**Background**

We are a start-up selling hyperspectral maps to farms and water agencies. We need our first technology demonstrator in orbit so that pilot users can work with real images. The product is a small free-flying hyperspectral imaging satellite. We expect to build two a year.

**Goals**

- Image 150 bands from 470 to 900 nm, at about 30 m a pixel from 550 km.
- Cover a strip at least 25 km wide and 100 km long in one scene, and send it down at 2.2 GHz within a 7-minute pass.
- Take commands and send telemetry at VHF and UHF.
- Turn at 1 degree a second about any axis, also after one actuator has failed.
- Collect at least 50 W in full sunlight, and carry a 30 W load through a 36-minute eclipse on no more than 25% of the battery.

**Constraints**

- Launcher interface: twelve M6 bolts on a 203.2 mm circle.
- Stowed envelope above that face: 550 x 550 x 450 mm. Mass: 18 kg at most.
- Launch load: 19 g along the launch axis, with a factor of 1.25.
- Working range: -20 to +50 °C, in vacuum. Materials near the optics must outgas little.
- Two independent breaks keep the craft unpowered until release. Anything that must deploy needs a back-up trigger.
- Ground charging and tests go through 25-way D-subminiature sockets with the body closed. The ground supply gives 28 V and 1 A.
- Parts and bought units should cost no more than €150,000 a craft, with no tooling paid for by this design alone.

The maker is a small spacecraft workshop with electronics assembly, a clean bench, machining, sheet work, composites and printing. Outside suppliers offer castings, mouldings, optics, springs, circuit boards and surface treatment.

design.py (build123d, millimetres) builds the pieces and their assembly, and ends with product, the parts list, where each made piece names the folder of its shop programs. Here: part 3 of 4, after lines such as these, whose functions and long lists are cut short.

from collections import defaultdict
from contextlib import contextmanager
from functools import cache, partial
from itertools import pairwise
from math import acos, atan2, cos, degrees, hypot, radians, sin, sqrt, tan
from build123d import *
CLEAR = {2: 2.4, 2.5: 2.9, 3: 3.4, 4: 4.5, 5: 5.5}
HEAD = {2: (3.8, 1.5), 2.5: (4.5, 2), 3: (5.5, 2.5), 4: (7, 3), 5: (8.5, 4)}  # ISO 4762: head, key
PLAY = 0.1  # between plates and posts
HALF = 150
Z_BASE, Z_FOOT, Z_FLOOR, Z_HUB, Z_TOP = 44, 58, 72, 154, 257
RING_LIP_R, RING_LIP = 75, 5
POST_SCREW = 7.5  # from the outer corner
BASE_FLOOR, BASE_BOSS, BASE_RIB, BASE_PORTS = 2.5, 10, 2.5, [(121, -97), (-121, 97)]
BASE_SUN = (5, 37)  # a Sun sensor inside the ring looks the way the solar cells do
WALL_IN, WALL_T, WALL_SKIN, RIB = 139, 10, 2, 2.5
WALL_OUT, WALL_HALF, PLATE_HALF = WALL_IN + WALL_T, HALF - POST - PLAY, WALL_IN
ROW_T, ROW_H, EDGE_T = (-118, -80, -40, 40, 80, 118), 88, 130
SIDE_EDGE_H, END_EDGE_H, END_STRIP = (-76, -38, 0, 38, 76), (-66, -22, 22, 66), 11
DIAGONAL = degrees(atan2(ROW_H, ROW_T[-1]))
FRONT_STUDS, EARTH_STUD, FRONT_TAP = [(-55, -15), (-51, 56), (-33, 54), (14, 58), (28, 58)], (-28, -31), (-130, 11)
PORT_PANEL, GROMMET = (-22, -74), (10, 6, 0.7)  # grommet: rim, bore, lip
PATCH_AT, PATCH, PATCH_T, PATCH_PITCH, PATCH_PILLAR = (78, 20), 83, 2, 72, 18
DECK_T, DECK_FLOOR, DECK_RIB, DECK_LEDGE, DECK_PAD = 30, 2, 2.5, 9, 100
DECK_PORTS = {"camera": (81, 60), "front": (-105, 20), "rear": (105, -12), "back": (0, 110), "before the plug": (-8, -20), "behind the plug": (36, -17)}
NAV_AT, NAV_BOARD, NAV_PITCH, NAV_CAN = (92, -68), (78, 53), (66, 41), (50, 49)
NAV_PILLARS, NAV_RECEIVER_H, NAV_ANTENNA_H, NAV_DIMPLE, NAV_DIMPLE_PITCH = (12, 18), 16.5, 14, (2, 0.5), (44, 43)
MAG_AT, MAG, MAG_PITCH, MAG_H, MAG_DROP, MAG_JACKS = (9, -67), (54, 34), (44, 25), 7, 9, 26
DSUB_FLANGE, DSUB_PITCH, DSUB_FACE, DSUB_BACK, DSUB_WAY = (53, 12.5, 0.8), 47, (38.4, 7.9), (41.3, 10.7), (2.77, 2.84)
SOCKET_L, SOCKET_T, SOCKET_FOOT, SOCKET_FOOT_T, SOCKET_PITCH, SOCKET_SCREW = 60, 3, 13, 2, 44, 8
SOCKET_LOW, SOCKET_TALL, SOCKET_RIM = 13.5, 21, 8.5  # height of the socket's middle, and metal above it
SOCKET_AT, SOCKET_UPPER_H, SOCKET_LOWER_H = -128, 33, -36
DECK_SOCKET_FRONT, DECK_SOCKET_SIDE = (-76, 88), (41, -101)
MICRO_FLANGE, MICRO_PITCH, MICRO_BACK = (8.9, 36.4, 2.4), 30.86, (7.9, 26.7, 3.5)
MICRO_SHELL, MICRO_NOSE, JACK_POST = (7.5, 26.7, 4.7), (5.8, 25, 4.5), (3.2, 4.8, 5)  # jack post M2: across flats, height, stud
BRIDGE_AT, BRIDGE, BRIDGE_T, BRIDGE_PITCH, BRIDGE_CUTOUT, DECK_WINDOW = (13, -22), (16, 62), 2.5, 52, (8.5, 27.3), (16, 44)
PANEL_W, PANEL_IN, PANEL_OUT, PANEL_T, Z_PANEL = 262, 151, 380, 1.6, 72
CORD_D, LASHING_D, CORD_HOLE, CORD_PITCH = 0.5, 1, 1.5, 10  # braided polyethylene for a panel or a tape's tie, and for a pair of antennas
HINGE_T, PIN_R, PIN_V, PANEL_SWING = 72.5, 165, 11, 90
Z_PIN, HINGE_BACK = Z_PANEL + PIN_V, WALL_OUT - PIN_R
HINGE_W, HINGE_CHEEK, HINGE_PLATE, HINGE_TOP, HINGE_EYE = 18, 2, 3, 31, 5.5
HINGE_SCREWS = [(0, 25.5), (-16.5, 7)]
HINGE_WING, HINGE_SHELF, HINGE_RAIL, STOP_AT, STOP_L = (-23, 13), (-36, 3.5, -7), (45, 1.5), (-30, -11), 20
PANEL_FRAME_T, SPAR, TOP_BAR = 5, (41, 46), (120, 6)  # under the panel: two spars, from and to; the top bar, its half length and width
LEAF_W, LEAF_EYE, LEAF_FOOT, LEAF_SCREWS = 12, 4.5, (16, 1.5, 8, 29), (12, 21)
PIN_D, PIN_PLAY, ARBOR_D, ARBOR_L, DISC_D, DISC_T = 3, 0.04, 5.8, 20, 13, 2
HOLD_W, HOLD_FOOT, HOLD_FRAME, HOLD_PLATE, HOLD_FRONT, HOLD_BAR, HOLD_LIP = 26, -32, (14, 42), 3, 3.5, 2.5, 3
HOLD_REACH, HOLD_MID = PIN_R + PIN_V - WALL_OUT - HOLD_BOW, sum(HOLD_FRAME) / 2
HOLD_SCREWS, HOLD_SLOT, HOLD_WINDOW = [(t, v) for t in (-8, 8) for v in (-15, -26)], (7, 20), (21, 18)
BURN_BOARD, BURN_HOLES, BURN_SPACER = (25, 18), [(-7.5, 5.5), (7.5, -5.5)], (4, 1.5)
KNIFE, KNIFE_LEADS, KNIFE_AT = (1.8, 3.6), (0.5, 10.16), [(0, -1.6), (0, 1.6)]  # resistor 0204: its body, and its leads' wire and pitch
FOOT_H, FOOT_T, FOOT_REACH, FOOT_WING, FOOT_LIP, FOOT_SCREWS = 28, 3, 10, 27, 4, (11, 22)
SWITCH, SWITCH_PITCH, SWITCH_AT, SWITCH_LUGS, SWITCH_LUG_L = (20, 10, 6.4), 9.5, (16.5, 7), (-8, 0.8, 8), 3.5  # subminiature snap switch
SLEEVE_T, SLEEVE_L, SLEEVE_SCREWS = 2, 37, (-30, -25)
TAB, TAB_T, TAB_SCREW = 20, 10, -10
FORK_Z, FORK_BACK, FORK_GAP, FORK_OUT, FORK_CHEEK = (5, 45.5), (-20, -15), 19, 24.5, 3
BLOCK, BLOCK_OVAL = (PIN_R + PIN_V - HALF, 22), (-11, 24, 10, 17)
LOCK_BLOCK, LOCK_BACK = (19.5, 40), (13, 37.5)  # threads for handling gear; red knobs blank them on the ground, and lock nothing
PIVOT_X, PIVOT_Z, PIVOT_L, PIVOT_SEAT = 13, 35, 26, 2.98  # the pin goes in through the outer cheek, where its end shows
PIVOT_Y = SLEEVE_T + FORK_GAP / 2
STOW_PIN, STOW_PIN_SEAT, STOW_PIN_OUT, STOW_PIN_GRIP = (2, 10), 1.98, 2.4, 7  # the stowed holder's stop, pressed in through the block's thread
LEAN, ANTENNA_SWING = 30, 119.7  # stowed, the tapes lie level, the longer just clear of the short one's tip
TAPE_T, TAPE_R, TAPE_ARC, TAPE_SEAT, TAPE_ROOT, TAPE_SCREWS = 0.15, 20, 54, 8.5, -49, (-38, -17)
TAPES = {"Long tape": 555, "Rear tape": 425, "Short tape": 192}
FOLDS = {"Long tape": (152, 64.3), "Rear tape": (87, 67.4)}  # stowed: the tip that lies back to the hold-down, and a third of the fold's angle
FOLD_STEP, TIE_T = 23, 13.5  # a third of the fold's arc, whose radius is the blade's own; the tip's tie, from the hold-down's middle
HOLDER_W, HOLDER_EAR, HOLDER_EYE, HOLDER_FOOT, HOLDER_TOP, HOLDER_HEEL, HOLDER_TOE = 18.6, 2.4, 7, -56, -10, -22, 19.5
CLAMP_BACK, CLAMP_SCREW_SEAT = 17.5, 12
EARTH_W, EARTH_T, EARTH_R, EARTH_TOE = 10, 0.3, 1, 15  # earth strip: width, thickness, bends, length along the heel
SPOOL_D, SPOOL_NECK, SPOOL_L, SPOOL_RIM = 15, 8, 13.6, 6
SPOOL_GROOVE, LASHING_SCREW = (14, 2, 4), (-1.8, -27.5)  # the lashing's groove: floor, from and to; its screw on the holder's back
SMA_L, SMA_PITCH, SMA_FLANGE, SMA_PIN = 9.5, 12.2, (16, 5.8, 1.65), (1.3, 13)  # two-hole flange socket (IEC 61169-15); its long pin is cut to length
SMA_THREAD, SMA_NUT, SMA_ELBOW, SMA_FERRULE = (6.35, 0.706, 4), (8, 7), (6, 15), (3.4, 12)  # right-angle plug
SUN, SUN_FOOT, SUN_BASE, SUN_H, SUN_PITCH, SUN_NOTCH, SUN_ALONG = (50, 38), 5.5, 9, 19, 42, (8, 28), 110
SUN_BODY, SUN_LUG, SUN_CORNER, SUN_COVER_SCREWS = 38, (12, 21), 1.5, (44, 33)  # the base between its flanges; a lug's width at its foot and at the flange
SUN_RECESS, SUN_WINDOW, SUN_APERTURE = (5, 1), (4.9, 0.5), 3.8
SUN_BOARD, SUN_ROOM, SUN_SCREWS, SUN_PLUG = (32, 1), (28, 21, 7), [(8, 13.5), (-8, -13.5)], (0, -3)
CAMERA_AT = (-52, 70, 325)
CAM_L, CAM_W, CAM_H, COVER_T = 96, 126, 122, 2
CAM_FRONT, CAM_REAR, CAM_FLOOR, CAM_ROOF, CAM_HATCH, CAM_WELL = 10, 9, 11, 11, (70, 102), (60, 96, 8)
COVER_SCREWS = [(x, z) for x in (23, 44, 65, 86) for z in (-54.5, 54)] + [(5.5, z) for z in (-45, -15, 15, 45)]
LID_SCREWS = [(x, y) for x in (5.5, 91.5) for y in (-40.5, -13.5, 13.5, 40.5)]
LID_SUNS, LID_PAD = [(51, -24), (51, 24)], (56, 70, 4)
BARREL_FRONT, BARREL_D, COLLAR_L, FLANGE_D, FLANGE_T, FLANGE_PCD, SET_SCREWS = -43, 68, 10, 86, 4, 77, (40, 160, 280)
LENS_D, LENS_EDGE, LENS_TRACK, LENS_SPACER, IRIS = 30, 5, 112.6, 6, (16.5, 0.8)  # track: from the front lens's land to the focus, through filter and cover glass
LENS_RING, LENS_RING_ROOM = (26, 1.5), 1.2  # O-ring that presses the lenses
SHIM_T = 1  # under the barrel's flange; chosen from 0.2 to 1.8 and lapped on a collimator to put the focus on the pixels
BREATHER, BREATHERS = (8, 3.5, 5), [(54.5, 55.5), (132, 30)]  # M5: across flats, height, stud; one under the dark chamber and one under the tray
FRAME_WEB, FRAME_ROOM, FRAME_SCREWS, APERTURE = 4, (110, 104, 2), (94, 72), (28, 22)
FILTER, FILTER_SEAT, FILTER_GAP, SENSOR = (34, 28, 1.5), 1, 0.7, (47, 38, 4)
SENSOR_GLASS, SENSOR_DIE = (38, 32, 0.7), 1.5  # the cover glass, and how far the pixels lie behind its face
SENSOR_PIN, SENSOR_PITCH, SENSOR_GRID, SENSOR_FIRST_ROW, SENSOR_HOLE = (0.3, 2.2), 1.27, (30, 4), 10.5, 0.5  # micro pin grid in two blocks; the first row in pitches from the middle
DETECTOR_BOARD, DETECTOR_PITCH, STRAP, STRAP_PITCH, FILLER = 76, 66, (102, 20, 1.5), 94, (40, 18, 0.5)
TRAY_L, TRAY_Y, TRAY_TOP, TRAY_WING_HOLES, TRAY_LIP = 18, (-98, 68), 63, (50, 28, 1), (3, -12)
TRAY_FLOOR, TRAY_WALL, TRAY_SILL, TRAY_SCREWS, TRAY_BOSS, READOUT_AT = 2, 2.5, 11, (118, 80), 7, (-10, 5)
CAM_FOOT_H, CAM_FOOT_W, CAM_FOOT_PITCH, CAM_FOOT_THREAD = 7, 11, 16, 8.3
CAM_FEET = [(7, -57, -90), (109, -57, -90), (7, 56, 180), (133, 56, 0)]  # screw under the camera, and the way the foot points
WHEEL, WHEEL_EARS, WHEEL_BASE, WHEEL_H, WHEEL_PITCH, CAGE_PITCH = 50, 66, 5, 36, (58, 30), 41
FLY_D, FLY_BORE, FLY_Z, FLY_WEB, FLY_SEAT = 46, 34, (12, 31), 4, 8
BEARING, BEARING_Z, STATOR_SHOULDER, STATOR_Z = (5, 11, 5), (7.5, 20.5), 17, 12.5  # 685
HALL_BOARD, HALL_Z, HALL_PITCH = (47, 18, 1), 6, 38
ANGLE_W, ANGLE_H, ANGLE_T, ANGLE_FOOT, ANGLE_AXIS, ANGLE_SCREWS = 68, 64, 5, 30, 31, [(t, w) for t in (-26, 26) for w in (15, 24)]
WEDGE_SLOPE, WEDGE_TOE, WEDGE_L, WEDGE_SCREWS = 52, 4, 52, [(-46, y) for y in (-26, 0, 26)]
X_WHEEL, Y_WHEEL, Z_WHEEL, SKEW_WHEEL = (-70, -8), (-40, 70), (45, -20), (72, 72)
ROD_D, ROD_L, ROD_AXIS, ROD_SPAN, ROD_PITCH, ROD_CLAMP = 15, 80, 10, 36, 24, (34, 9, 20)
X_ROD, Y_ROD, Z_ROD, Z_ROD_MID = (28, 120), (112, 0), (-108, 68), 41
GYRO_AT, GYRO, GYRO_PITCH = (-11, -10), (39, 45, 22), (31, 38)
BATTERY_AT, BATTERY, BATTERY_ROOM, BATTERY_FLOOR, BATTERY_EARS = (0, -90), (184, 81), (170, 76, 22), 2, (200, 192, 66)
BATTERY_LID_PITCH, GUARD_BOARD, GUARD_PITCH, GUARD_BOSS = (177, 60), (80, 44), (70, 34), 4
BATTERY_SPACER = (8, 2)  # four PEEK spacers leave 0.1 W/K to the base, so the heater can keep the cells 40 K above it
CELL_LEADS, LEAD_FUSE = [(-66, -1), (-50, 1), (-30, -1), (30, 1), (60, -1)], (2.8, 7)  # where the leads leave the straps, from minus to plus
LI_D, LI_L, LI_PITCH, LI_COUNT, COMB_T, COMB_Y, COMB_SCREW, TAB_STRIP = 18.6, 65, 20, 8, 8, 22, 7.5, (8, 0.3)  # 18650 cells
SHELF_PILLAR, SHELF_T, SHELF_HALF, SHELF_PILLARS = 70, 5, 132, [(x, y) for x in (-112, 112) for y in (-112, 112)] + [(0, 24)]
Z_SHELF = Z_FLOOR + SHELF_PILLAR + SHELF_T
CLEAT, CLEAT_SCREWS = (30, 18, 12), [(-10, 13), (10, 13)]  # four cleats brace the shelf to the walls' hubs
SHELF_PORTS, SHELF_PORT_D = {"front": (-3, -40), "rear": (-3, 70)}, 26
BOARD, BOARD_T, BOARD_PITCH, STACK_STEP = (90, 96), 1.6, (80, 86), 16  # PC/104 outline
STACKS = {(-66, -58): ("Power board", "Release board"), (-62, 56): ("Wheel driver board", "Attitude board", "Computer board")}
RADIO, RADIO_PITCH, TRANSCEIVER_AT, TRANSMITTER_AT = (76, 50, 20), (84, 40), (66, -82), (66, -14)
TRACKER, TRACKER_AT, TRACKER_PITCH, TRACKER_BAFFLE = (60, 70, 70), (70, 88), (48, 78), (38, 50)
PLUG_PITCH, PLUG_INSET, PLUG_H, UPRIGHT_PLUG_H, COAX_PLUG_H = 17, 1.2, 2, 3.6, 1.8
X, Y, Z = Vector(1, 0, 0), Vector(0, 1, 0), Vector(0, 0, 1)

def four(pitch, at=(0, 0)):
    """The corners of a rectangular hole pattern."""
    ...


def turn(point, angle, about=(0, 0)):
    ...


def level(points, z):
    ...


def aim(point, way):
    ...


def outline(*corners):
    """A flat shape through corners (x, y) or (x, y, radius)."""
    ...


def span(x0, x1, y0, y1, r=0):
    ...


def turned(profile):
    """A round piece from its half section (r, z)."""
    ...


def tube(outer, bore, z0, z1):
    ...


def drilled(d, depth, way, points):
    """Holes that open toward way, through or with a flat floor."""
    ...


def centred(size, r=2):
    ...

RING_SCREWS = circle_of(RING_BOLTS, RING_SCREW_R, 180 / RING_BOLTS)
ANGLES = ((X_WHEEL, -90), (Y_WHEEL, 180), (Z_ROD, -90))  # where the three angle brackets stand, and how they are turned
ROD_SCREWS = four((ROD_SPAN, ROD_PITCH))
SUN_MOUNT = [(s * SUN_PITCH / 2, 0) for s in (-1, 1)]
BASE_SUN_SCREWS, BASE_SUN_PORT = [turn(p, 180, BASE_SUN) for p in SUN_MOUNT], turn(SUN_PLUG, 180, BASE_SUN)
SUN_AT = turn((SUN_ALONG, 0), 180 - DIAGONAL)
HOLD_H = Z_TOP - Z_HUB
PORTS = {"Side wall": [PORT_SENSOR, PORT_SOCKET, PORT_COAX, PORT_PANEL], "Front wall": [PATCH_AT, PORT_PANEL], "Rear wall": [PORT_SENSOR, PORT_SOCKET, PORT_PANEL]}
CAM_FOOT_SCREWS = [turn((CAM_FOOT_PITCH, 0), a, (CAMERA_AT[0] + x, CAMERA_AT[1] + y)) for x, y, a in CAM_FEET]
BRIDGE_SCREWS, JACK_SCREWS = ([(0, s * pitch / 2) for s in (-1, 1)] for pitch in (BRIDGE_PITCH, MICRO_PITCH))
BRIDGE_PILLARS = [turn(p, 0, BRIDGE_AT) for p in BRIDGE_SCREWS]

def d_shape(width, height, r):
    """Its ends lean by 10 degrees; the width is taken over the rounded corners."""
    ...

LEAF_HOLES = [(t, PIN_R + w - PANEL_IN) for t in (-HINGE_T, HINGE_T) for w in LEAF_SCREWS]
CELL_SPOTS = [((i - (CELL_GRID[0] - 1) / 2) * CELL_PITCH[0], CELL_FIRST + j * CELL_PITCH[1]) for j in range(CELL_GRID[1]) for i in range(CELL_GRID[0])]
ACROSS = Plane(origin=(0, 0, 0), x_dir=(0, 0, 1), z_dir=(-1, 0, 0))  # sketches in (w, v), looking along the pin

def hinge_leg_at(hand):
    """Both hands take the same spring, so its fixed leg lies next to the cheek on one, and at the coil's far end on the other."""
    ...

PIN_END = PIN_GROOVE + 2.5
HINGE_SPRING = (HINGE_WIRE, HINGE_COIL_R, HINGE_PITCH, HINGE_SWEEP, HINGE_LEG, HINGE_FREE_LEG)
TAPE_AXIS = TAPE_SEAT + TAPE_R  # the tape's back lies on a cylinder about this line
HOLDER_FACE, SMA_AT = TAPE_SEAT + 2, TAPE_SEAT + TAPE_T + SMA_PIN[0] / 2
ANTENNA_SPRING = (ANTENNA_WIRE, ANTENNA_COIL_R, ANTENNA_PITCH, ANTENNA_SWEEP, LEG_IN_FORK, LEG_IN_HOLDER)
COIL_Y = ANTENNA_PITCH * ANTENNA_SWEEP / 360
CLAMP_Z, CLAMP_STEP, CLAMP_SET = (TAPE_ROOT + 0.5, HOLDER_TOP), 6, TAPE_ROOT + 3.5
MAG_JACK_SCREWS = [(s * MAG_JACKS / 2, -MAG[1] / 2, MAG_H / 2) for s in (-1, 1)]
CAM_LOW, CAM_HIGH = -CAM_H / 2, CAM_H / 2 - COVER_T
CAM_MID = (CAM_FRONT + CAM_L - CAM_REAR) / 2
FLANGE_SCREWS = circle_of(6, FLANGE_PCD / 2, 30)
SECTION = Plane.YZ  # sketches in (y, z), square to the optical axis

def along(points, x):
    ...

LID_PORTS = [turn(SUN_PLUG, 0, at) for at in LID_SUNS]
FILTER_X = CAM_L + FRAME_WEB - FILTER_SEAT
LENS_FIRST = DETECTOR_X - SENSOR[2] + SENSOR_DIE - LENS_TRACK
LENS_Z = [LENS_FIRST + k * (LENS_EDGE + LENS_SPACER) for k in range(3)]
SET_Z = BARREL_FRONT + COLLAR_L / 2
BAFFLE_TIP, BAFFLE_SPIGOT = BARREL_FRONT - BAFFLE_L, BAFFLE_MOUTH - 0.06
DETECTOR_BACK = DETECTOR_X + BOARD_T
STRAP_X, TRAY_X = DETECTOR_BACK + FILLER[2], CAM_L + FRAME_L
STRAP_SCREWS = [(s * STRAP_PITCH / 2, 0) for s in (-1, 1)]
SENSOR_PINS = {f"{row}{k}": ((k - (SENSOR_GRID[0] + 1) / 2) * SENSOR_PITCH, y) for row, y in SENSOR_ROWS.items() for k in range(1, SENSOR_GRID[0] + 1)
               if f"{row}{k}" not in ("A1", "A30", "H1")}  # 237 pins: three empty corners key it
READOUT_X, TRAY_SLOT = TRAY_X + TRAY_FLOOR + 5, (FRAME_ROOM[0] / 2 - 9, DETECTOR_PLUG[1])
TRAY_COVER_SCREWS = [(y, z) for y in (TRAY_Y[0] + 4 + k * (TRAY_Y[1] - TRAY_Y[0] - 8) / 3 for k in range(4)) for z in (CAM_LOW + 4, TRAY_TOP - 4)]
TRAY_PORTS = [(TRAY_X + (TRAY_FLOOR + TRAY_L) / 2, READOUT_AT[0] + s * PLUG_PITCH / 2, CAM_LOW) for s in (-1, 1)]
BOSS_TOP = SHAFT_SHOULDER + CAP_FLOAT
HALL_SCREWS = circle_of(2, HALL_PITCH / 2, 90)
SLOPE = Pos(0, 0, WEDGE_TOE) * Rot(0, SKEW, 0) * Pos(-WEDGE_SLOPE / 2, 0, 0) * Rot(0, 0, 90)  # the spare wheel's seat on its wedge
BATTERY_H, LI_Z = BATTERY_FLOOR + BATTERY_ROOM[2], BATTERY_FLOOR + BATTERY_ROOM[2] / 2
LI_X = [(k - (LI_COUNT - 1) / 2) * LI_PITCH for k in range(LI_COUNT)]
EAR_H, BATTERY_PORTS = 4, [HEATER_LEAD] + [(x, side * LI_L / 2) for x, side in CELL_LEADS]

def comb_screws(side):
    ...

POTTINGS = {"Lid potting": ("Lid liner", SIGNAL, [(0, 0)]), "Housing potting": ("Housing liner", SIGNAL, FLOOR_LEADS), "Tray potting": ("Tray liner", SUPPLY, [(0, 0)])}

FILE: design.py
def pillar(d, length):
    """A hexagon pillar with a stud below and a thread above."""
    with BuildPart() as piece:
        with BuildSketch():
            RegularPolygon(HEAD[d][0] / 2, 6, major_radius=False)
        extrude(amount=length)
        add(turned(tube(d, 0, -6, 0)))
        drilled(d, 2 * d + 1, Z, [(0, 0, length)])
    return piece.part


def socket_shell():
    with BuildPart() as piece:
        extrude(centred(DSUB_FLANGE, 1), DSUB_FLANGE[2])
        extrude(d_shape(DSUB_FACE[0] + 1.6, DSUB_FACE[1] + 1.6, 3), 3.5)
        extrude(d_shape(*DSUB_BACK, 3), -4)
        extrude(d_shape(*DSUB_FACE, 2.5), 5, both=True, mode=Mode.SUBTRACT)
        drilled(3.1, 1, Z, [(s * DSUB_PITCH / 2, 0, DSUB_FLANGE[2]) for s in (-1, 1)])
    return piece.part


def socket_insert():
    ways = [((k - (count - 1) / 2) * DSUB_WAY[0], s * DSUB_WAY[1] / 2) for count, s in ((13, 1), (12, -1)) for k in range(count)]
    with BuildPart() as piece:
        extrude(d_shape(*DSUB_FACE, 2.5), 7, both=True)
        with BuildSketch(Plane.XY.offset(7), Plane.XY.offset(-3)), Locations(*ways):
            RegularPolygon(0.7, 6)
        extrude(amount=-4, mode=Mode.SUBTRACT)
    return piece.part


def screw_lock(d, flats, height, stud):
    with BuildPart() as piece:
        with BuildSketch():
            RegularPolygon(flats / 2, 6, major_radius=False)
        extrude(amount=height)
        add(turned(tube(d, 0, -stud, 0)))
        drilled(d, height - 1, Z, [(0, 0, height)])
    return piece.part


def micro_d(front, hollow=None):
    """From the back of its flange; the leads leave the potted body toward -Z."""
    thick = MICRO_FLANGE[2]
    face = Pos(0, 0, thick) * Rot(0, 0, 90)
    with BuildPart() as piece:
        extrude(centred(MICRO_FLANGE, 1), thick)
        extrude(centred(MICRO_BACK, 1), -MICRO_BACK[2])
        extrude(face * d_shape(front[1], front[0], 2), front[2])
        if hollow:
            extrude(face * d_shape(hollow[1] + PLAY, hollow[0] + PLAY, 2), front[2], mode=Mode.SUBTRACT)
        drilled(CLEAR[2], thick, Z, level(JACK_SCREWS, thick))
    return piece.part


def coaxial_socket():
    """SMA, with its barrel toward +Z and its centre pin through the holder's foot."""
    with BuildPart() as piece:
        with BuildSketch():
            SlotOverall(*SMA_FLANGE[:2])
        extrude(amount=SMA_FLANGE[2])
        add(turned([(0, -SMA_PIN[1]), (SMA_PIN[0] / 2, -SMA_PIN[1]), (SMA_PIN[0] / 2, 0), (2.7, 0), (2.7, 4), (SMA_THREAD[0] / 2, 4), (SMA_THREAD[0] / 2, SMA_L), (2.3, SMA_L), (2.3, SMA_L - 2), (0, SMA_L - 2)]))
        drilled(2.4, SMA_FLANGE[2], -Z, [(s * SMA_PITCH / 2, 0, 0) for s in (-1, 1)])
    return piece.part


def coaxial_plug():
    """From the front of its nut; the lead leaves toward -X."""
    (flats, nut_l), (cube, height) = SMA_NUT, SMA_ELBOW
    with BuildPart() as piece:
        with BuildSketch():
            RegularPolygon(flats / 2, 6, major_radius=False, rotation=30)
        extrude(amount=nut_l)
        add(turned(tube(cube - 1, 0, nut_l, height - cube)))
        with Locations((0, 0, height - cube / 2)):
            Box(cube, cube, cube)
            Cylinder(SMA_FERRULE[0] / 2, SMA_FERRULE[1], rotation=(0, -90, 0), align=(Align.CENTER, Align.CENTER, Align.MIN))
        drilled(SMA_THREAD[0], SMA_THREAD[2], -Z, [(0, 0, 0)])
    return piece.part


def thermal_knife():
    """A wire-ended resistor. Its leads go on through the board and are clinched under it"""
    (d, length), (wire, pitch) = KNIFE, KNIFE_LEADS
    with BuildPart() as piece:
        with Locations((0, 0, d / 2)):
            Cylinder(d / 2, length, rotation=(0, 90, 0))
            Cylinder(wire / 2 - 0.02, pitch, rotation=(0, 90, 0))
        with GridLocations(pitch, 0, 2, 1):
            Cylinder(wire / 2, (d + wire) / 2, align=(Align.CENTER, Align.CENTER, Align.MIN))
    return piece.part


def blade(length, start=0):
    """The heat-set blade of a measuring tape: it folds toward its hollow side, as it winds in its case, and snaps straight again."""
    with BuildPart() as piece:
        with BuildSketch(Plane.XY.offset(start)):
            with Locations((TAPE_AXIS, 0)):
                Circle(TAPE_R)
                Circle(TAPE_R - TAPE_T, mode=Mode.SUBTRACT)
            add(outline((TAPE_AXIS, 0), *[turn((-2 * TAPE_R, 0), s * TAPE_ARC / 2, (TAPE_AXIS, 0)) for s in (-1, 1)]), mode=Mode.INTERSECT)
        extrude(amount=length)
    return piece.part


def tape_lengths(name):
    """A tape that folds is one uncut blade, drawn in four lengths with its bend gathered at the three lines between them"""
    if name not in FOLDS:
        return {name: TAPES[name]}
    tip, _ = FOLDS[name]
    return {name: TAPES[name] - 2 * FOLD_STEP - tip, f"{name} lower fold": FOLD_STEP, f"{name} upper fold": FOLD_STEP, f"{name} tip": tip}


def tape(name):
    """The length that is punched for the clamp."""
    with BuildPart() as piece:
        add(blade(tape_lengths(name)[name], TAPE_ROOT))
        drilled(CLEAR[2.5], CLAMP_BACK, X, [(CLAMP_BACK, 0, u) for u in TAPE_SCREWS])
    return piece.part


def lock_knob():
    return turned([(0, -5), (1.5, -5), (1.5, 0), (6, 0), (6, 3), (5, 5), (0, 5)])


def slab(size, r=1):
    with BuildPart() as piece:
        extrude(centred(size, r), size[2])
    return piece.part


def image_sensor():
    with BuildPart() as piece:
        extrude(centred(SENSOR, 1), SENSOR[2] - SENSOR_GLASS[2])
        extrude(centred(SENSOR_GLASS, 1), SENSOR[2])
        with BuildSketch(), Locations(*SENSOR_PINS.values()):
            Circle(SENSOR_PIN[0] / 2)
        extrude(amount=-SENSOR_PIN[1])
    return piece.part


def navigation_antenna():
    with BuildPart() as piece:
        extrude(centred(NAV_CAN, 1), NAV_ANTENNA_H)
        drilled(*NAV_DIMPLE, Z, level(four(NAV_DIMPLE_PITCH), NAV_ANTENNA_H))
    return piece.part


def flanged_unit(size, flange, pitch, flange_t=3):
    with BuildPart() as piece:
        extrude(centred(size, 3), size[2])
        extrude(centred(flange, 3), flange_t)
        drilled(CLEAR[3], flange_t, -Z, level(four(pitch), 0))
    return piece.part


RADIO_PLUG, RADIO_PORTS, RADIO_PLUG_H = (-25, 0), four((24, 24), (15, 0)), 6


def radio():
    with BuildPart() as piece:
        add(flanged_unit(RADIO, (RADIO_PITCH[0] + 8, RADIO[1]), RADIO_PITCH))
        with BuildSketch(Plane.XY.offset(RADIO[2])):
            with Locations(RADIO_PLUG):
                RectangleRounded(7, 22, 1)
            with Locations(*RADIO_PORTS):
                Circle(3.2)
        extrude(amount=RADIO_PLUG_H)
    return piece.part


def star_tracker():
    length, mouth = TRACKER_BAFFLE
    with BuildPart() as piece:
        add(flanged_unit(TRACKER, (TRACKER[0], TRACKER_PITCH[1] + 8), TRACKER_PITCH))
        add(turned([(0, 0), (18, 0), (mouth / 2 - 0.5, length), (mouth / 2 - 1.5, length), (14, 4), (0, 4)]).moved(aim((TRACKER[0] / 2, 0, TRACKER[2] / 2), X)))
    return piece.part


def gyro():
    return flanged_unit((GYRO[0], GYRO[1] - 15, GYRO[2]), GYRO[:2], GYRO_PITCH)


def separation_switch():
    """Lies on z = 0, with its plunger toward -Y and its lugs opposite. An adjustable pusher on the launcher holds it open; it closes when the craft leaves."""
    with BuildPart() as piece:
        extrude(span(-SWITCH[0] / 2, SWITCH[0] / 2, -7, SWITCH[1] - 7), SWITCH[2])
        add(turned(tube(3, 0, 0, 3)).moved(aim((-2.5, -7, SWITCH[2] / 2), -Y)))
        with BuildSketch(Plane.XZ.offset(7 - SWITCH[1])), Locations(*[(x, SWITCH[2] / 2) for x in SWITCH_LUGS]):
            Rectangle(0.6, 2)
        extrude(amount=-SWITCH_LUG_L)
        drilled(2.3, SWITCH[2], -Z, [(s * SWITCH_PITCH / 2, 0, 0) for s in (-1, 1)])
    return piece.part


def lithium_cell():
    r = LI_D / 2
    return turned([(0, 0), (r - 0.4, 0), (r, 0.5), (r, LI_L - 1.7), (r - 0.4, LI_L - 1.2), (3.3, LI_L - 1.2), (3.3, LI_L), (0, LI_L)])


def torque_rod():
    return turned([(0, -ROD_L / 2), (4, -ROD_L / 2), (4, 4 - ROD_L / 2), (ROD_D / 2, 4 - ROD_L / 2), (ROD_D / 2, ROD_L / 2 - 4), (4, ROD_L / 2 - 4), (4, ROD_L / 2), (0, ROD_L / 2)])


# ======================================================================== Where everything goes, in the order of assembly

def spot(frame, point):
    return (frame * Pos(*point)).position


def toward(frame, way):
    return spot(frame, way) - frame.position


def xyz(vector):
    return [round(v, 4) for v in vector]


WORLD = Location()
SIDES = [Rot(0, 0, a) * Rot(90, 0, 0) * Pos(0, Z_HUB, 0) for a in (0, 90, 180, 270)]  # (t, h, r) of the walls at -Y, +X, +Y and -X
WALLS = [("Side wall", SIDE_EDGE_H, 1), ("Rear wall", END_EDGE_H, -1), ("Side wall", SIDE_EDGE_H, 1), ("Front wall", END_EDGE_H, -1)]
CORNERS = {"right": (1, -1, "Short tape"), "left": (-1, 1, "Short tape"), "near": (-1, -1, "Long tape"), "far": (1, 1, "Rear tape")}
CAMERA, BATTERY_FRAME = Pos(*CAMERA_AT), Pos(*BATTERY_AT, Z_FLOOR + BATTERY_SPACER[1])
GUARD, ON_SECTION = BATTERY_FRAME * Pos(0, 0, BATTERY_H + COVER_T + GUARD_BOSS), Location(SECTION)
ANGLE_FRAMES = [Pos(*at, Z_FLOOR) * Rot(0, 0, a) for at, a in ANGLES]
WEDGE_FRAME = Pos(*SKEW_WHEEL, Z_FLOOR) * Rot(0, 0, 45)
WHEELS = {"X": ANGLE_FRAMES[0] * Pos(0, 0, ANGLE_AXIS) * Rot(90, 0, 0), "Y": ANGLE_FRAMES[1] * Pos(0, 0, ANGLE_AXIS) * Rot(90, 0, 0), "Z": Pos(*Z_WHEEL, Z_FLOOR), "skew": WEDGE_FRAME * SLOPE}
RODS = [Pos(*X_ROD, Z_FLOOR), Pos(*Y_ROD, Z_FLOOR) * Rot(0, 0, 90), ANGLE_FRAMES[2] * Pos(0, 0, Z_ROD_MID) * Rot(90, 0, 90)]
BOARDS = {name: Pos(*at, Z_SHELF + STACK_STEP + k * (STACK_STEP + BOARD_T)) for at, names in STACKS.items() for k, name in enumerate(names)}
BRIDGE_FRAME = Pos(*BRIDGE_AT, Z_SHELF + SHELF_PILLAR)
DECK_SOCKET = BRIDGE_FRAME * Pos(0, 0, BRIDGE_T)
DECK_PLUG = DECK_SOCKET * Pos(0, 0, 2 * MICRO_FLANGE[2] + JACK_POST[1]) * Rot(180, 0, 0)

places, bodies, orders = defaultdict(list), defaultdict(list, bus=[]), [[]]
joins, joints, stops, springs, drives = [], [], [], [], []
sockets, suns, switches, feeds = defaultdict(list), {}, [], {}  # where leads end
mounts, holders = {}, {}


def step(copies, way, travel=300):
    """way: where it comes from, or its moves from its place outward."""
    orders[-1].append({"put": copies, "path": [xyz(move) for move in way]} if isinstance(way, list) else {"put": copies, "from": xyz(way), "travel": travel})


def place(name, frames, body="bus"):
    first = len(places[name])
    places[name] += frames
    copies = [f"{name}-{first + k + 1}" for k in range(len(frames))]
    bodies[body] += copies
    return copies


def put(name, frame, way=Z, body="bus", travel=300):
    copies = place(name, [frame], body)
    step(copies, way, travel)
    return copies[0]


def put_all(name, frame, way, points, body="bus"):
    """Copies whose +Z is way, at points of the frame; they come from that way."""
    copies = place(name, [frame * aim(p, way) for p in points], body)
    step(copies, toward(frame, way), 80)
    return copies


def screws(d, length, frame, way, points, body="bus"):
    return put_all(f"Screw M{d}x{length}", frame, way, points, body)


def line(name, piece, frame, way, points):
    joins.extend([copy, piece, "glue"] for copy in put_all(name, frame, way, points))


def pot(name):
    """Fills the liners of one kind, once their leads are in."""
    port = POTTINGS[name][0]
    plugs = place(name, places[port])
    orders[-1].append({"put": plugs, "in_place": "poured"})
    joins.extend([copy, f"{port}-{k}", "glue"] for k, copy in enumerate(plugs, 1))


@contextmanager
def aside(name, way):
    """What is put inside is built on the bench, and then goes in as one."""
    orders.append([])
    yield
    steps = orders.pop()
    orders[-1].append({"group": name, "steps": steps})
    step(["@" + name], way)


def build_wheel(name, at):
    up, body = toward(at, Z), f"{name} rotor"
    with aside(f"{name} wheel", up):
        base = put("Wheel base", at, up)
        for z in BEARING_Z:
            outer = place("Bearing outer ring", [at * Pos(0, 0, z)])
            step(outer + place("Bearing inner ring", [at * Pos(0, 0, z)], body), up)
            if z == BEARING_Z[0]:
                joins.append([outer[0], base, "press"])
                put("Preload spring", at * Pos(0, 0, z + BEARING[2]), up)
                put("Inner spacer", at * Pos(0, 0, z + BEARING[2]), up, body)
        put("Hall board", at * Pos(0, 0, HALL_Z), up)
        screws(2, 6, at, Z, level(HALL_SCREWS, HALL_Z + HALL_BOARD[2]))
        stator = put("Stator", at * Pos(0, 0, STATOR_Z), up)
        cap = put("Bearing cap", at * Pos(0, 0, BOSS_TOP), up)
        with aside(body, up):
            flywheel = put("Flywheel", at, up, body)
            shaft = put("Wheel shaft", at, up, body)
            magnets = put("Magnet ring", at * Pos(0, 0, FLY_Z[0]), -up, body)
        put_all("Washer M3", at, -Z, [(0, 0, BEARING_Z[0])], body)
        locked = screws(3, 6, at, -Z, [(0, 0, BEARING_Z[0] - 0.5)], body)
        put("Wheel cage", at * Pos(0, 0, WHEEL_BASE), up)
        screws(3, 8, at, -Z, level(four(CAGE_PITCH), 3.1))
    screws(3, 10, at, Z, level(four(WHEEL_PITCH), WHEEL_BASE))
    joins.extend([[stator, base, "glue"], [cap, base, "glue"], [shaft, flywheel, "press"], [magnets, flywheel, "glue"], [locked[0], shaft, "glue"]])  # the wheel turns both ways, so its screw is locked with compound
    joints.append({"name": f"{name} wheel", "type": "hinge", "on": "bus", "moves": body, "at": xyz(spot(at, (0, 0, BEARING_Z[1]))), "axis": xyz(up)})
    drives.append({"joint": f"{name} wheel", "by": [stator, magnets], "rated": 0.002, "peak": 0.004, "speed": 36000})


def build_rod(number, at):
    with aside(f"torque rod {number}", toward(at, Z)):
        rod = put("Torque rod", at * Pos(0, 0, ROD_AXIS) * Rot(0, 90, 0))
        for s in (-1, 1):
            joins.append([put("Rod clamp", at * Pos(s * ROD_SPAN / 2, 0, 0), toward(at, X * s)), rod, "glue"])
    screws(3, 20, at, Z, level(ROD_SCREWS, ROD_CLAMP[2] - 5))


def lead_fuse(x, side):
    return BATTERY_FRAME * Pos(x, side * (LI_L / 2 + TAB_STRIP[1] + LEAD_FUSE[0] / 2), LI_Z - LEAD_FUSE[1] / 2)


def build_battery(at):
    put_all("Battery spacer", at, Z, level(four(BATTERY_EARS[1:]), -BATTERY_SPACER[1]))
    with aside("battery", Z):
        box = put("Battery box", at)
        joins.append([put("Battery heater", at * Pos(0, 0, BATTERY_FLOOR)), box, "glue"])
        with aside("cell pack", Z):
            ways = [1 if k // 2 % 2 == 0 else -1 for k in range(LI_COUNT)]  # four pairs in series, plus ends by turns
            combs = [put("Cell comb", at * Pos(0, COMB_T / 2 - COMB_Y, LI_Z) * Rot(90, 0, 0))]
            cells = place("Lithium cell", [at * aim((x, -s * LI_L / 2, LI_Z), Y * s) for x, s in zip(LI_X, ways)])
            step(cells, Y)
            combs.append(put("Cell comb", at * Pos(0, COMB_T / 2 + COMB_Y, LI_Z) * Rot(90, 0, 0), Y))
            joins.extend([cell, comb, "glue"] for cell in cells for comb in combs)
            for s, first, count in ((1, 0, 4), (1, 4, 4), (-1, 0, 2), (-1, 2, 4), (-1, 6, 2)):
                strap = put("Link strap" if count == 4 else "End strap", at * Pos(sum(LI_X[first:first + count]) / count, s * LI_L / 2, LI_Z) * Rot(-90 * s, 0, 0), Y * s)
                joins.extend([strap, cell, "weld"] for cell in cells[first:first + count])  # parallel-gap spot welds, through the nickel
                for x, side in CELL_LEADS[1:]:
                    if side == s and LI_X[first] <= x <= LI_X[first + count - 1]:
                        joins.append([put("Lead fuse", lead_fuse(x, side), Y * s), strap, "solder"])
        for s in (-1, 1):
            screws(2.5, 12, at, X * s, comb_screws(s))
        put("Battery lid", at * Pos(0, 0, BATTERY_H))
        put_all("Grommet", at, Z, level(BATTERY_PORTS, BATTERY_H))
        screws(3, 8, at, Z, level(four(BATTERY_LID_PITCH), BATTERY_H + COVER_T))
        put("Guard board", GUARD)
        screws(3, 6, GUARD, Z, level(four(GUARD_PITCH), BOARD_T))
    screws(3, 12, at, Z, level(four(BATTERY_EARS[1:]), EAR_H))


def build_inside():
    """All the harness goes in while the frame is open. What runs under the shelf, the panels' leads too, is laid and tied before the shelf;
    each lead is plugged into its board as that board is stacked, and its far end waits where a wall's port will be."""
    line("Base liner", put("Base plate", Pos(0, 0, Z_BASE)), WORLD, Z, level(BASE_PORTS + [BASE_SUN_PORT], Z_FLOOR))
    build_sun_sensor(7, Pos(*BASE_SUN, Z_BASE) * Rot(180, 0, 0))
    put("Separation ring", WORLD, -Z)
    screws(5, 16, WORLD, -Z, level(RING_SCREWS, Z_BASE - RING_LIP))
    for at in ANGLE_FRAMES:
        put("Angle bracket", at)
        screws(3, 10, at, Z, level(ANGLE_SCREWS, ANGLE_T))
    put("Wheel wedge", WEDGE_FRAME)
    screws(3, 10, WEDGE_FRAME, Z, level(WEDGE_SCREWS, ANGLE_T))
    put("Gyro", Pos(*GYRO_AT, Z_FLOOR))
    screws(3, 8, WORLD, Z, level(four(GYRO_PITCH, GYRO_AT), Z_FLOOR + 3))
    for name, at in WHEELS.items():
        build_wheel(name, at)
    for number, at in enumerate(RODS, 1):
        build_rod(number, at)
    build_battery(BATTERY_FRAME)
    put_all(f"Pillar M4x{SHELF_PILLAR}", WORLD, Z, level(SHELF_PILLARS, Z_FLOOR))
    line("Shelf liner", put("Shelf", Pos(0, 0, Z_SHELF - SHELF_T)), WORLD, Z, level(SHELF_PORTS.values(), Z_SHELF))
    screws(4, 12, WORLD, Z, level(SHELF_PILLARS, Z_SHELF))
    for name, at, pitch in (("Transceiver", TRANSCEIVER_AT, RADIO_PITCH), ("Transmitter", TRANSMITTER_AT, RADIO_PITCH), ("Star tracker", TRACKER_AT, TRACKER_PITCH)):
        put(name, Pos(*at, Z_SHELF))
        screws(3, 8, WORLD, Z, level(four(pitch, at), Z_SHELF + 3))
    for names in STACKS.values():
        for name in names:
            put_all(f"Pillar M3x{STACK_STEP}", BOARDS[name], Z, level(four(BOARD_PITCH), -STACK_STEP))
            put(name, BOARDS[name])
        screws(3, 6, BOARDS[names[-1]], Z, level(four(BOARD_PITCH), BOARD_T))
    put_all(f"Pillar M4x{SHELF_PILLAR}", WORLD, Z, level(BRIDGE_PILLARS, Z_SHELF))
    with aside("deck socket", Z):
        put("Socket bridge", BRIDGE_FRAME)
        put("Deck socket", DECK_SOCKET)
        put_all("Jack post", DECK_SOCKET, Z, level(JACK_SCREWS, MICRO_FLANGE[2]))
    screws(4, 10, BRIDGE_FRAME, Z, level(BRIDGE_SCREWS, BRIDGE_T))


def build_box():
    """Each side wall takes its two posts on the bench, and stands on the base by their shoulders. The leads' ends are passed out through a wall's ports as it goes on."""
    for k in (0, 2, 1, 3):
        at, (name, edge, _), out = SIDES[k], WALLS[k], toward(SIDES[k], Z)
        edges = [(t, h, WALL_OUT - 3) for t in (-EDGE_T, EDGE_T) for h in edge]
        if name == "Side wall":
            with aside(f"wall {k + 1}", out):
                put(name, at * Pos(0, 0, WALL_IN), out)
                for corner, (i, j, _) in CORNERS.items():
                    if j * out.Y > 0:
                        put("Gold post" if corner == "near" else "Post" if i == j else "Switch post", Pos(i * HALF, j * HALF, Z_FOOT) * Rot(0, 0, 90 - 90 * i), -out)
                screws(3, 12, at, Z, edges)
        else:
            put(name, at * Pos(0, 0, WALL_IN), out)
            screws(3, 12, at, Z, edges)
        screws(3, 12, at, Z, [(t, -ROW_H, WALL_OUT - 3) for t in ROW_T])
        put_all("Grommet", at, Z, level(PORTS[name], WALL_IN))
    for k, at in enumerate(SIDES):
        cleat = Rot(0, 0, 90 * k) * Pos(0, -WALL_IN, Z_SHELF)
        put("Shelf cleat", cleat)
        screws(4, 10, at, Z, [(0, 0, WALL_IN + WALL_SKIN)])
        screws(3, 14, cleat, Z, level(CLEAT_SCREWS, CLEAT[2] - 3))
    for a in (0, 180):
        at = Rot(0, 0, a) * Pos(HALF, -HALF, Z_FOOT)
        put("Foot bracket", at, toward(at, -Y))
        screws(3, 8, at, -Y, [(-POST_SCREW, -FOOT_T, z) for z in FOOT_SCREWS])
        seat = at * Pos(FOOT_REACH - FOOT_T, -SWITCH_AT[0], SWITCH_AT[1]) * Location(Plane(origin=(0, 0, 0), x_dir=-Y, z_dir=-X))
        put("Separation switch", seat, toward(seat, Z))
        holes = [(s * SWITCH_PITCH / 2, 0) for s in (-1, 1)]
        put_all("Washer M2", seat, Z, level(holes, SWITCH[2]))
        screws(2, 10, seat, Z, level(holes, SWITCH[2] + 0.3))
        switches.append(seat)


def build_socket(number, at, outer, name="Socket bracket", height=SOCKET_LOW):
    """A bracket with a socket on the outer or the inner face of its upright."""
    face = at * (Pos(0, -SOCKET_SCREW, height) * Rot(90, 0, 0) if outer else Pos(0, SOCKET_T - SOCKET_SCREW, height) * Rot(-90, 0, 180))
    put(name, at, toward(at, Z))
    screws(3, 8, at, Z, [(s * SOCKET_PITCH / 2, 0, SOCKET_FOOT_T) for s in (-1, 1)])
    step(place("Socket shell", [face]) + place("Socket insert", [face]), toward(face, Z))
    put_all("Screw lock", face, Z, [(s * DSUB_PITCH / 2, 0, DSUB_FLANGE[2]) for s in (-1, 1)])
    sockets[number].append(face)


def build_sun_sensor(number, at):
    up = toward(at, Z)
    with aside(f"Sun sensor {number}", up):
        cover = put("Sun sensor cover", at * Pos(0, 0, SUN_BASE), up)
        joins.append([put("Sun window", at * Pos(0, 0, SUN_H - SUN_RECESS[1]), up), cover, "glue"])
        put("Sun sensor board", at * Pos(0, 0, SUN_BASE - SUN_BOARD[1]), -up)
        screws(2, 5, at, -Z, level(SUN_SCREWS, SUN_BASE - SUN_BOARD[1]))
        put("Sun sensor base", at, -up)
        screws(2, 8, at, -Z, level(four(SUN_COVER_SCREWS), SUN_FOOT))
    screws(3, 14, at, Z, level(SUN_MOUNT, SUN_BASE))
    suns[number] = at

def build_camera(at):
    axis, section = at * Rot(0, 90, 0), lambda x: at * Pos(x, 0, 0) * ON_SECTION
    with aside("camera", Z):
        line("Housing liner", put("Camera housing", at), at, -Z, [(CAM_MID, 0, CAM_LOW + CAM_WELL[2])])
        put("Focus shim", section(-SHIM_T), -X)
        with aside("lens", -X):
            put("Lens barrel", at * ON_SECTION)
            front, middle, rear = (axis * Pos(0, 0, z) for z in LENS_Z)
            for name, seat in (("Rear lens", rear), ("Lens spacer", middle * Pos(0, 0, LENS_EDGE)), ("Middle lens", middle), ("Lens spacer", middle * Rot(180, 0, 0)), ("Front lens", front)):
                put(name, seat, -X)
            put("Lens ring", axis * Pos(0, 0, LENS_FIRST - LENS_RING_ROOM / 2), -X)
            put("Lens retainer", axis * Pos(0, 0, LENS_FIRST - LENS_RING_ROOM), -X)
        screws(3, 10, at, -X, along(FLANGE_SCREWS, -FLANGE_T))
        put("Baffle", axis, -X)
        for a in SET_SCREWS:
            put_all("Set screw M3x4", at * ON_SECTION, Vector(*turn((1, 0), a)), level([turn((BAFFLE_SPIGOT / 2 + 4, 0), a)], SET_Z))
        frame = put("Detector frame", at, X)
        screws(4, 12, at, X, along(four(FRAME_SCREWS), CAM_L + FRAME_WEB))
        joins.append([put("Graded filter", section(FILTER_X), X), frame, "glue"])
        with aside("detector", X):
            board = put("Detector board", DETECTOR, X)
            joins.append([put("Image sensor", DETECTOR * Pos(0, 0, BOARD_T), -X), board, "solder"])
        screws(3, 6, at, X, along(four(DETECTOR_PITCH), DETECTOR_BACK))
        filler = put("Gap filler", section(DETECTOR_BACK), X)  # laid on wet, it takes up the board's tolerance without bowing it
        joins.extend([filler, other, "glue"] for other in (board, put("Heat strap", section(STRAP_X), X)))
        screws(3, 6, at, X, along(STRAP_SCREWS, STRAP_X + STRAP[2]))
        line("Tray liner", put("Readout tray", at, X), at, -Z, TRAY_PORTS)
        screws(3, 8, at, X, along(four(TRAY_SCREWS), TRAY_X + TRAY_FLOOR))
        put("Readout board", READOUT, X)
        screws(3, 8, READOUT, Z, level(four(BOARD_PITCH), BOARD_T))
        pot("Tray potting")
        put("Tray cover", section(TRAY_X + TRAY_L), X)
        screws(2.5, 6, at, X, along(TRAY_COVER_SCREWS, TRAY_X + TRAY_L + COVER_T))
        line("Lid liner", put("Camera lid", at * Pos(0, 0, CAM_HIGH)), at, Z, level(LID_PORTS, CAM_HIGH + COVER_T))
        screws(3, 8, at, Z, level(LID_SCREWS, CAM_HIGH + COVER_T))
        for number, (x, y) in enumerate(LID_SUNS, 1):
            build_sun_sensor(number, at * Pos(x, y, CAM_HIGH + COVER_T))
        pot("Lid potting")
        pot("Housing potting")
        for s in (-1, 1):
            put("Camera cover", at * Pos(0, s * (CAM_W + COVER_T) / 2 + COVER_T / 2, 0) * Rot(90, 0, 0), Y * s)
            screws(3, 8, at, Y * s, [(x, s * (CAM_W / 2 + COVER_T), z) for x, z in COVER_SCREWS])
        put_all("Breather", at, -Z, level(BREATHERS, CAM_LOW))
        for x, y, a in CAM_FEET:
            put("Camera foot", at * Pos(x, y, CAM_LOW - CAM_FOOT_H) * Rot(0, 0, a), -Z)
        screws(4, 10, at, -Z, [(x, y, CAM_LOW - CAM_FOOT_H + 4.2) for x, y, _ in CAM_FEET])
    screws(4, 16, WORLD, Z, level(CAM_FOOT_SCREWS, Z_TOP + CAM_FOOT_H))


DETECTOR = CAMERA * Pos(DETECTOR_BACK, 0, 0) * ON_SECTION * Rot(0, 180, 0)
READOUT = CAMERA * Pos(READOUT_X, *READOUT_AT) * ON_SECTION
NAV_BOARDS = [Pos(*NAV_AT, Z_TOP + NAV_PILLARS[0]), Pos(*NAV_AT, Z_TOP + sum(NAV_PILLARS) + BOARD_T)]
MAG_BOARD = Pos(*MAG_AT, Z_TOP - MAG_DROP)
PATCH_FRAME = SIDES[3] * Pos(*PATCH_AT, WALL_OUT + PATCH_PILLAR)
BURN_BOARDS = [at * Pos(0, HOLD_H + HOLD_MID, WALL_OUT + HOLD_REACH - HOLD_FRONT - BURN_SPACER[1]) * Rot(0, 180, 0) for at in SIDES]
PANELS = [at * Pos(0, Z_PANEL - Z_HUB, PANEL_IN) * Rot(90, 0, 0) for at in SIDES]


def build_deck():
    """The deck is fitted out and cabled on the bench, and goes on last with no lead hanging from it. Then its one plug is mated from above, through its window,
    and its four release leads are plugged into the hold-downs."""
    with aside("deck", Z):
        line("Deck liner", put("Deck", Pos(0, 0, Z_TOP - DECK_T)), WORLD, Z, level(DECK_PORTS.values(), Z_TOP - DECK_T + DECK_FLOOR))
        put("Magnetometer board", MAG_BOARD)
        with aside("magnetometer lid", Z):
            put("Magnetometer lid", MAG_BOARD * Pos(0, 0, BOARD_T))
            screws(2, 4, MAG_BOARD * Pos(0, 0, BOARD_T), -Y, MAG_JACK_SCREWS)
        screws(3, 14, MAG_BOARD, Z, level(four(MAG_PITCH), BOARD_T + MAG_H))
        build_socket(5, Pos(*DECK_SOCKET_FRONT, Z_TOP) * Rot(0, 0, 90), False)
        build_socket(6, Pos(*DECK_SOCKET_SIDE, Z_TOP), True, "Tall socket bracket", SOCKET_TALL)
        build_camera(CAMERA)
        for at, length, name, can in zip(NAV_BOARDS, NAV_PILLARS, ("Receiver board", "Antenna board"), ("Navigation receiver", "Navigation antenna")):
            put_all(f"Pillar M3x{length}", at, Z, level(four(NAV_PITCH), -length))
            board = put(name, at)
            joins.append([put(can, at * Pos(0, 0, BOARD_T)), board, "glue"])  # bonded with epoxy over its underside; its lands are soldered too
        screws(3, 6, NAV_BOARDS[1], Z, level(four(NAV_PITCH), BOARD_T))
    for at in SIDES:
        screws(3, 12, at, Z, [(t, ROW_H, WALL_OUT - 3) for t in ROW_T])
    put("Deck plug", DECK_PLUG)
    screws(2, 5, DECK_PLUG, -Z, level(JACK_SCREWS, 0))


def build_fittings():
    for number, (at, (name, _, _), burn) in enumerate(zip(SIDES, WALLS, BURN_BOARDS), 1):
        out = toward(at, Z)
        build_socket(number, at * Pos(SOCKET_AT, SOCKET_LOWER_H, WALL_OUT) * Rot(0, 0, 90), False)
        if name != "Front wall":
            build_socket(number, at * Pos(SOCKET_AT, SOCKET_UPPER_H, WALL_OUT) * Rot(0, 0, -90), True)
        build_sun_sensor(len(LID_SUNS) + number, at * Pos(*SUN_AT, WALL_OUT) * Rot(0, 0, -DIAGONAL))
        with aside(f"hold-down {len(places['Hold-down']) + 1}", out):
            put("Hold-down", at * Pos(0, HOLD_H, WALL_OUT), out)
            with aside(f"burn board {len(places['Burn board']) + 1}", toward(at, X)):
                board = put("Burn board", burn)
                joins.extend([put("Cord eyelet", burn * Pos(0, s * CORD_PITCH / 2), out), board, "stake"] for s in (-1, 1))
                joins.extend([put("Thermal knife", burn * Pos(*p, BOARD_T), -out), board, "solder"] for p in KNIFE_AT)
                line("Burn spacer", board, burn, -Z, level(BURN_HOLES, 0))
            screws(2, 6, burn, Z, level(BURN_HOLES, BOARD_T))
        screws(3, 10, at * Pos(0, HOLD_H, WALL_OUT), Z, level(HOLD_SCREWS, HOLD_PLATE))
    put_all("Washer M3", SIDES[3], Z, [(*EARTH_STUD, WALL_OUT)])
    screws(3, 6, SIDES[3], Z, [(*EARTH_STUD, WALL_OUT + 0.5)])  # for an earth lead on the ground
    put_all(f"Pillar M3x{PATCH_PILLAR}", PATCH_FRAME, Z, level(four(PATCH_PITCH), -PATCH_PILLAR))
    put("Patch antenna", PATCH_FRAME, -X)
    screws(3, 8, PATCH_FRAME, Z, level(four(PATCH_PITCH), PATCH_T))


def spring_ends(copy, at, sizes, body):
    _, r, pitch, sweep_angle, lead_in, lead_out = sizes
    first, last = (r, -lead_in, 0), (*turn((r, lead_out), sweep_angle), pitch * sweep_angle / 360)
    springs.append({"copy": copy, "from": ["bus", xyz(spot(at, first))], "to": [body, xyz(spot(at, last))]})


def put_tape(name, tape_name, at, body):
    """Gives the hinges of its fold, if it has one."""
    lengths, start, hinges = place(tape_name, [at], body), TAPE_ROOT, []
    for k, ((_, before), (piece, _)) in enumerate(pairwise(tape_lengths(tape_name).items()), 1):
        start, on, body = start + before, body, f"{name} fold {k}"
        lengths += place(piece, [at * Pos(0, 0, start)], body)
        hinges.append({"name": body, "type": "hinge", "on": on, "moves": body, "at": xyz(spot(at, (TAPE_SEAT, 0, start))), "axis": xyz(toward(at, Y)),
                       "range": [0, FOLDS[tape_name][1]], "flexes": lengths[-1]})
    step(lengths, toward(at, X))
    return hinges


def folded(hinges):
    return {hinge["name"]: hinge["range"][1] for hinge in hinges if "flexes" in hinge}


def build_antenna(name, i, j, tape_name):
    body, corner = f"{name} antenna", Pos(i * HALF, j * HALF, Z_TOP)
    mount = mounts[name] = put("Antenna mount" if i == j else "Left antenna mount", corner * Rot(0, 0, 90 - 90 * i))
    screws(3, 12, corner, Z, [(i * TAB_SCREW, j * TAB_SCREW, TAB_T - 3)])
    screws(3, 8, corner, X * i, [(i * SLEEVE_T, -j * POST_SCREW, SLEEVE_SCREWS[0])])
    screws(3, 8, corner, Y * j, [(-i * POST_SCREW, j * SLEEVE_T, SLEEVE_SCREWS[1])])
    upright = corner * Pos(i * PIVOT_X, j * PIVOT_Y, PIVOT_Z) * Rot(0, 0, 90 - 90 * i)
    at, coil = upright * Rot(0, LEAN, 0), upright * Pos(0, COIL_Y, 0) * Rot(90, 0, -90)
    with aside(body, X * i):
        holder = put("Antenna holder", at, Z, body)
        put_all("Washer M3", at, -X, [(-HOLDER_EYE - LASHING_D, *LASHING_SCREW)], body)
        screws(3, 8, at, -X, [(-HOLDER_EYE - LASHING_D - 0.5, *LASHING_SCREW)], body)
        with aside(f"{name} spool", toward(at, Z)):
            put("Antenna spool", at * Pos(0, -SPOOL_L / 2, 0) * Rot(-90, 0, 0), Z, body)
            spring = put("Antenna spring", coil, toward(at, Y))
        fold = put_tape(name, tape_name, at, body)
        earth = put("Earth strip", at, toward(at, Y), body)
        feed = at * Pos(SMA_AT, 0, HOLDER_FOOT - EARTH_T) * Rot(180, 0, 0)
        put("Coaxial socket", feed, toward(feed, Z), body)
        screws(2, 6, feed, Z, [(s * SMA_PITCH / 2, 0, SMA_FLANGE[2]) for s in (-1, 1)], body)
        put("Tape clamp", at, toward(at, X), body)
        screws(2.5, 10, at, X, [(CLAMP_SCREW_SEAT, 0, u) for u in TAPE_SCREWS], body)
        put_all("Set screw M3x4", at, X, [(SMA_AT + SMA_PIN[0] / 2 + 4, 0, CLAMP_SET)], body)
        elbow = feed * Pos(0, 0, SMA_L - SMA_THREAD[2])
        put("Coaxial plug", elbow, toward(feed, Z), body)
    pin = put_all("Pivot pin", corner, Y * j, [(i * PIVOT_X, j * (FORK_OUT - PIVOT_L), PIVOT_Z)])
    stop = put_all("Stow pin", corner, Y * -j, [(i * LOCK_BLOCK[0], j * (SLEEVE_T + STOW_PIN_OUT), LOCK_BLOCK[1])])
    joins.extend([copy, mount, "press"] for copy in pin + stop)
    if name == "near":
        put_all("Lock knob", corner, X * -i, [(i * FORK_BACK[0], j * LOCK_BACK[0], LOCK_BACK[1])])
        put_all("Lock knob", corner, Y * -j, [(i * LOCK_BLOCK[0], -j * BLOCK[1], LOCK_BLOCK[1])])
    holders[body] = at
    spring_ends(spring, coil, ANTENNA_SPRING, body)
    feeds[body] = elbow * aim((-SMA_FERRULE[1], 0, SMA_ELBOW[1] - SMA_ELBOW[0] / 2), -X)
    # One lashing holds both antennas of a side wall. From under the washer on one holder it runs round the spool, under the tape, through the fork's back wall, behind the burn board,
    # in at one eyelet, over both knives, out at the other, and on to the second holder. Drawn to 100 N, it pulls each holder onto its stop pin with 750 N mm; launch, spring and ties ask 550.
    # A long tape is stowed over the short one that faces it, and is folded back inside the stowed panels, so that its tip lies on itself in the hold-down's channel.
    # One tie holds the tip and another the fold, and each ends in an eye on the panel's loop. So either knife frees the panel and both antennas.
    under = {"near": "right", "far": "left"}.get(name)
    joints.append({"name": body, "type": "hinge", "on": "bus", "moves": body, "at": xyz(at.position), "axis": [0, -i, 0], "range": [0, ANTENNA_SWING],
                   **({"after": {f"{under} antenna": ANTENNA_SWING, **folded(fold)}} if under else {})})
    joints.extend(fold)
    stops.extend([{"joint": body, "at": 0, "between": [earth, mount]}, {"joint": body, "at": ANTENNA_SWING, "between": [holder, stop[0]]}])


def build_panel(number, side, hand, at, corner):
    body, out = f"panel {number}", toward(side, Z)
    pins = [side * Pos(t, Z_PIN - Z_HUB, PIN_R) for t in (-HINGE_T, HINGE_T)]
    for pin in pins:
        put("Hinge bracket" if hand > 0 else "Left hinge bracket", pin, out)
        screws(3, 10, pin, Z, [(hand * t, v, HINGE_BACK + HINGE_PLATE) for t, v in HINGE_SCREWS])
    with aside(body, out):
        panel = put("Solar panel", at, Z, body)
        joins.extend([cell, panel, "glue"] for cell in place("Solar cell", [at * Pos(*p, PANEL_T) for p in CELL_SPOTS], body))  # bonded with silicone, which conducts over the land under each; their tabs are soldered too
        step(bodies[body][1:], -Z)
        for pin in pins:
            leaf = put("Hinge leaf", pin, Z, body)
            for s in (-1, 1):
                joins.append([put("Hinge bush", pin * aim((s * LEAF_W / 2, 0, 0), X * -s), toward(pin, X * s), body, 30), leaf, "press"])
        joins.append([put("Panel frame", at * Pos(0, 0, PANEL_T), -Z, body), panel, "glue"])
        screws(2.5, 10, at, Z, level(LEAF_HOLES, PANEL_T + PANEL_FRAME_T), body)
    for pin in pins:
        stop = put_all(f"Set screw M3x{STOP_L}", pin, Y, [(hand * STOP_AT[0], STOP_L - PIN_V, STOP_AT[1])])
        put_all("Nut M3", pin, Y, [(hand * STOP_AT[0], HINGE_SHELF[1], STOP_AT[1])])
        shank, inward = pin * aim((-hand * (HINGE_W / 2 + DISC_T), 0, 0), X * hand), toward(pin, X * hand)
        coil = pin * Pos(hand * hinge_leg_at(hand), 0, 0) * Location(ACROSS) * Rot(0, 0, -90)
        spring_ends(put("Hinge spring", coil, out), coil, HINGE_SPRING, body)
        put("Spring disc", shank, out)
        put("Hinge pin", shank, [inward * -(PIN_END + ARBOR_L + 1), out * 60])
        put("E-clip", pin * Location(Plane(origin=(hand * (HINGE_W / 2 + PLAY), 0, 0), x_dir=-Z, z_dir=X * hand)), out)
    joints.append({"name": body, "type": "hinge", "on": "bus", "moves": body, "at": xyz(pins[0].position), "axis": xyz(toward(side, -X)), "range": [0, PANEL_SWING]})
    stops.extend([{"joint": body, "at": 0, "between": [panel, stop[0]]}, {"joint": body, "at": PANEL_SWING, "between": [panel, mounts[corner]]}])


def build_satellite():
    build_inside()
    build_box()
    build_fittings()
    for name, corner in CORNERS.items():
        build_antenna(name, *corner)
    for number, (side, (_, _, hand), at, corner) in enumerate(zip(SIDES, WALLS, PANELS, ("near", "right", "far", "left")), 1):
        build_panel(number, side, hand, at, corner)
    build_deck()


def copies(name, piece):
    return [at * piece for at in places[name]]


# ======================================================================== Harness

# A lead's cores are drawn as one cable; its plugs, the second sleeve of 0.2 that it wears wherever it can reach metal, and the lacing and bonded ties that hold it every 50 mm, are left out
# From plug to grommet an antenna's lead hangs in a loop of 200, of which stowing takes up 180
SHORT_LOOP = [(119, -161.5, 232), (106, -161.5, 232), (106, -161.5, 134), (117, -154, 134), (117, -154, 206)]
LONG_LOOP = [(-117, -161.5, 233), (-112, -172, 233), (-112, -172, 134), (-112, -154, 134), (-114, -154, 198.5)]


def antenna_loop(corners, angle):
    return [(*turn((x, y), angle), z) for x, y, z in corners]


def hinge_loop(angle):
    """A panel's lead hangs from its plug in a loop under the hinge line, and rises behind the panel's edge to its grommet: 68 long, where the stowed panel needs 58."""
    t, port, mouth = PORT_PANEL[0], Z_HUB + PORT_PANEL[1], Z_PANEL - PANEL_T - PLUG_H
    return [(*turn((t, -r), angle), z) for r, z in ((161, mouth), (161, 46), (151.5, 46), (151.5, 62), (147, 68), (147, port))]


DECK_LEADS = [["magnetometer", "burn 4", "burn 3", "test 5", "sun 2", "sun 1"], ["burn 1", "test 6", "navigation", "burn 2", "images", "camera"]]  # in two rows at the deck's connector
DECK_LEAD_PITCH = 4
WAYS = {  # the corners of each lead between its two ends
    "cell 0": [(-66, -124, 120), (-2, -124, 120), (-2, -124, 107.5)],
    "cell 1": [(-50, -56, 104), (7.5, -56, 104), (7.5, -63, 107.5)],
    "cell 2": [(-30, -124, 104), (0, -124, 104), (0, -117, 107.5)],
    "cell 3": [(30, -56, 107.5), (9.5, -56, 107.5)],
    "cell 4": [(60, -124, 120), (2, -124, 120), (2, -124, 107.5)],
    "heater": [(81, -90, 107.5)],
    "pack": [(-8.5, -49, 107.5), (-8.5, -49, 167)],
    "wheels": [(-49, 10, 167), (-33, 10, 167), (-33, -6, 167), (-62, -6, 167)],
    "attitude": [(-66, -1, 167), (-82, -1, 167), (-82, -1, 183), (-67, -1, 183), (-64, -1, 184), (-54, -1, 184)],
    "computer": [(-83, 3, 167), (-83, 3, 201), (-64, 3, 201), (-59, -1, 202), (-45, -1, 202)],
    "release": [(5, -32, 167), (5, -32, 184), (-7, -32, 184), (-16, -41, 184)],
    "transceiver": [(25, -66, 167), (25, -82, 167), (25, -82, 183), (41, -82, 183)],
    "transmitter": [(-12, -84, 167), (-12, -66, 167), (-12, -66, 183), (41, -66, 183), (41, -19, 183)],
    "images, deck": [(80, 51.5, 277), (80, 51.5, 252), (81, 57, 238), (81, 57, 224), (39, -18, 224), (39, -18, 242), (15, -16, 242)],
    "images": [(15, -16, 196), (41, -9, 196)],
    "panel 1": [*hinge_loop(0), (-22, -134, 80), (-22, -134, 167), (-83, -134, 167)],
    "burn 1, deck": [(-9, -131, 288), (-9, -131, 238), (24, -45, 238), (24, -32, 238), (15, -32, 238)],
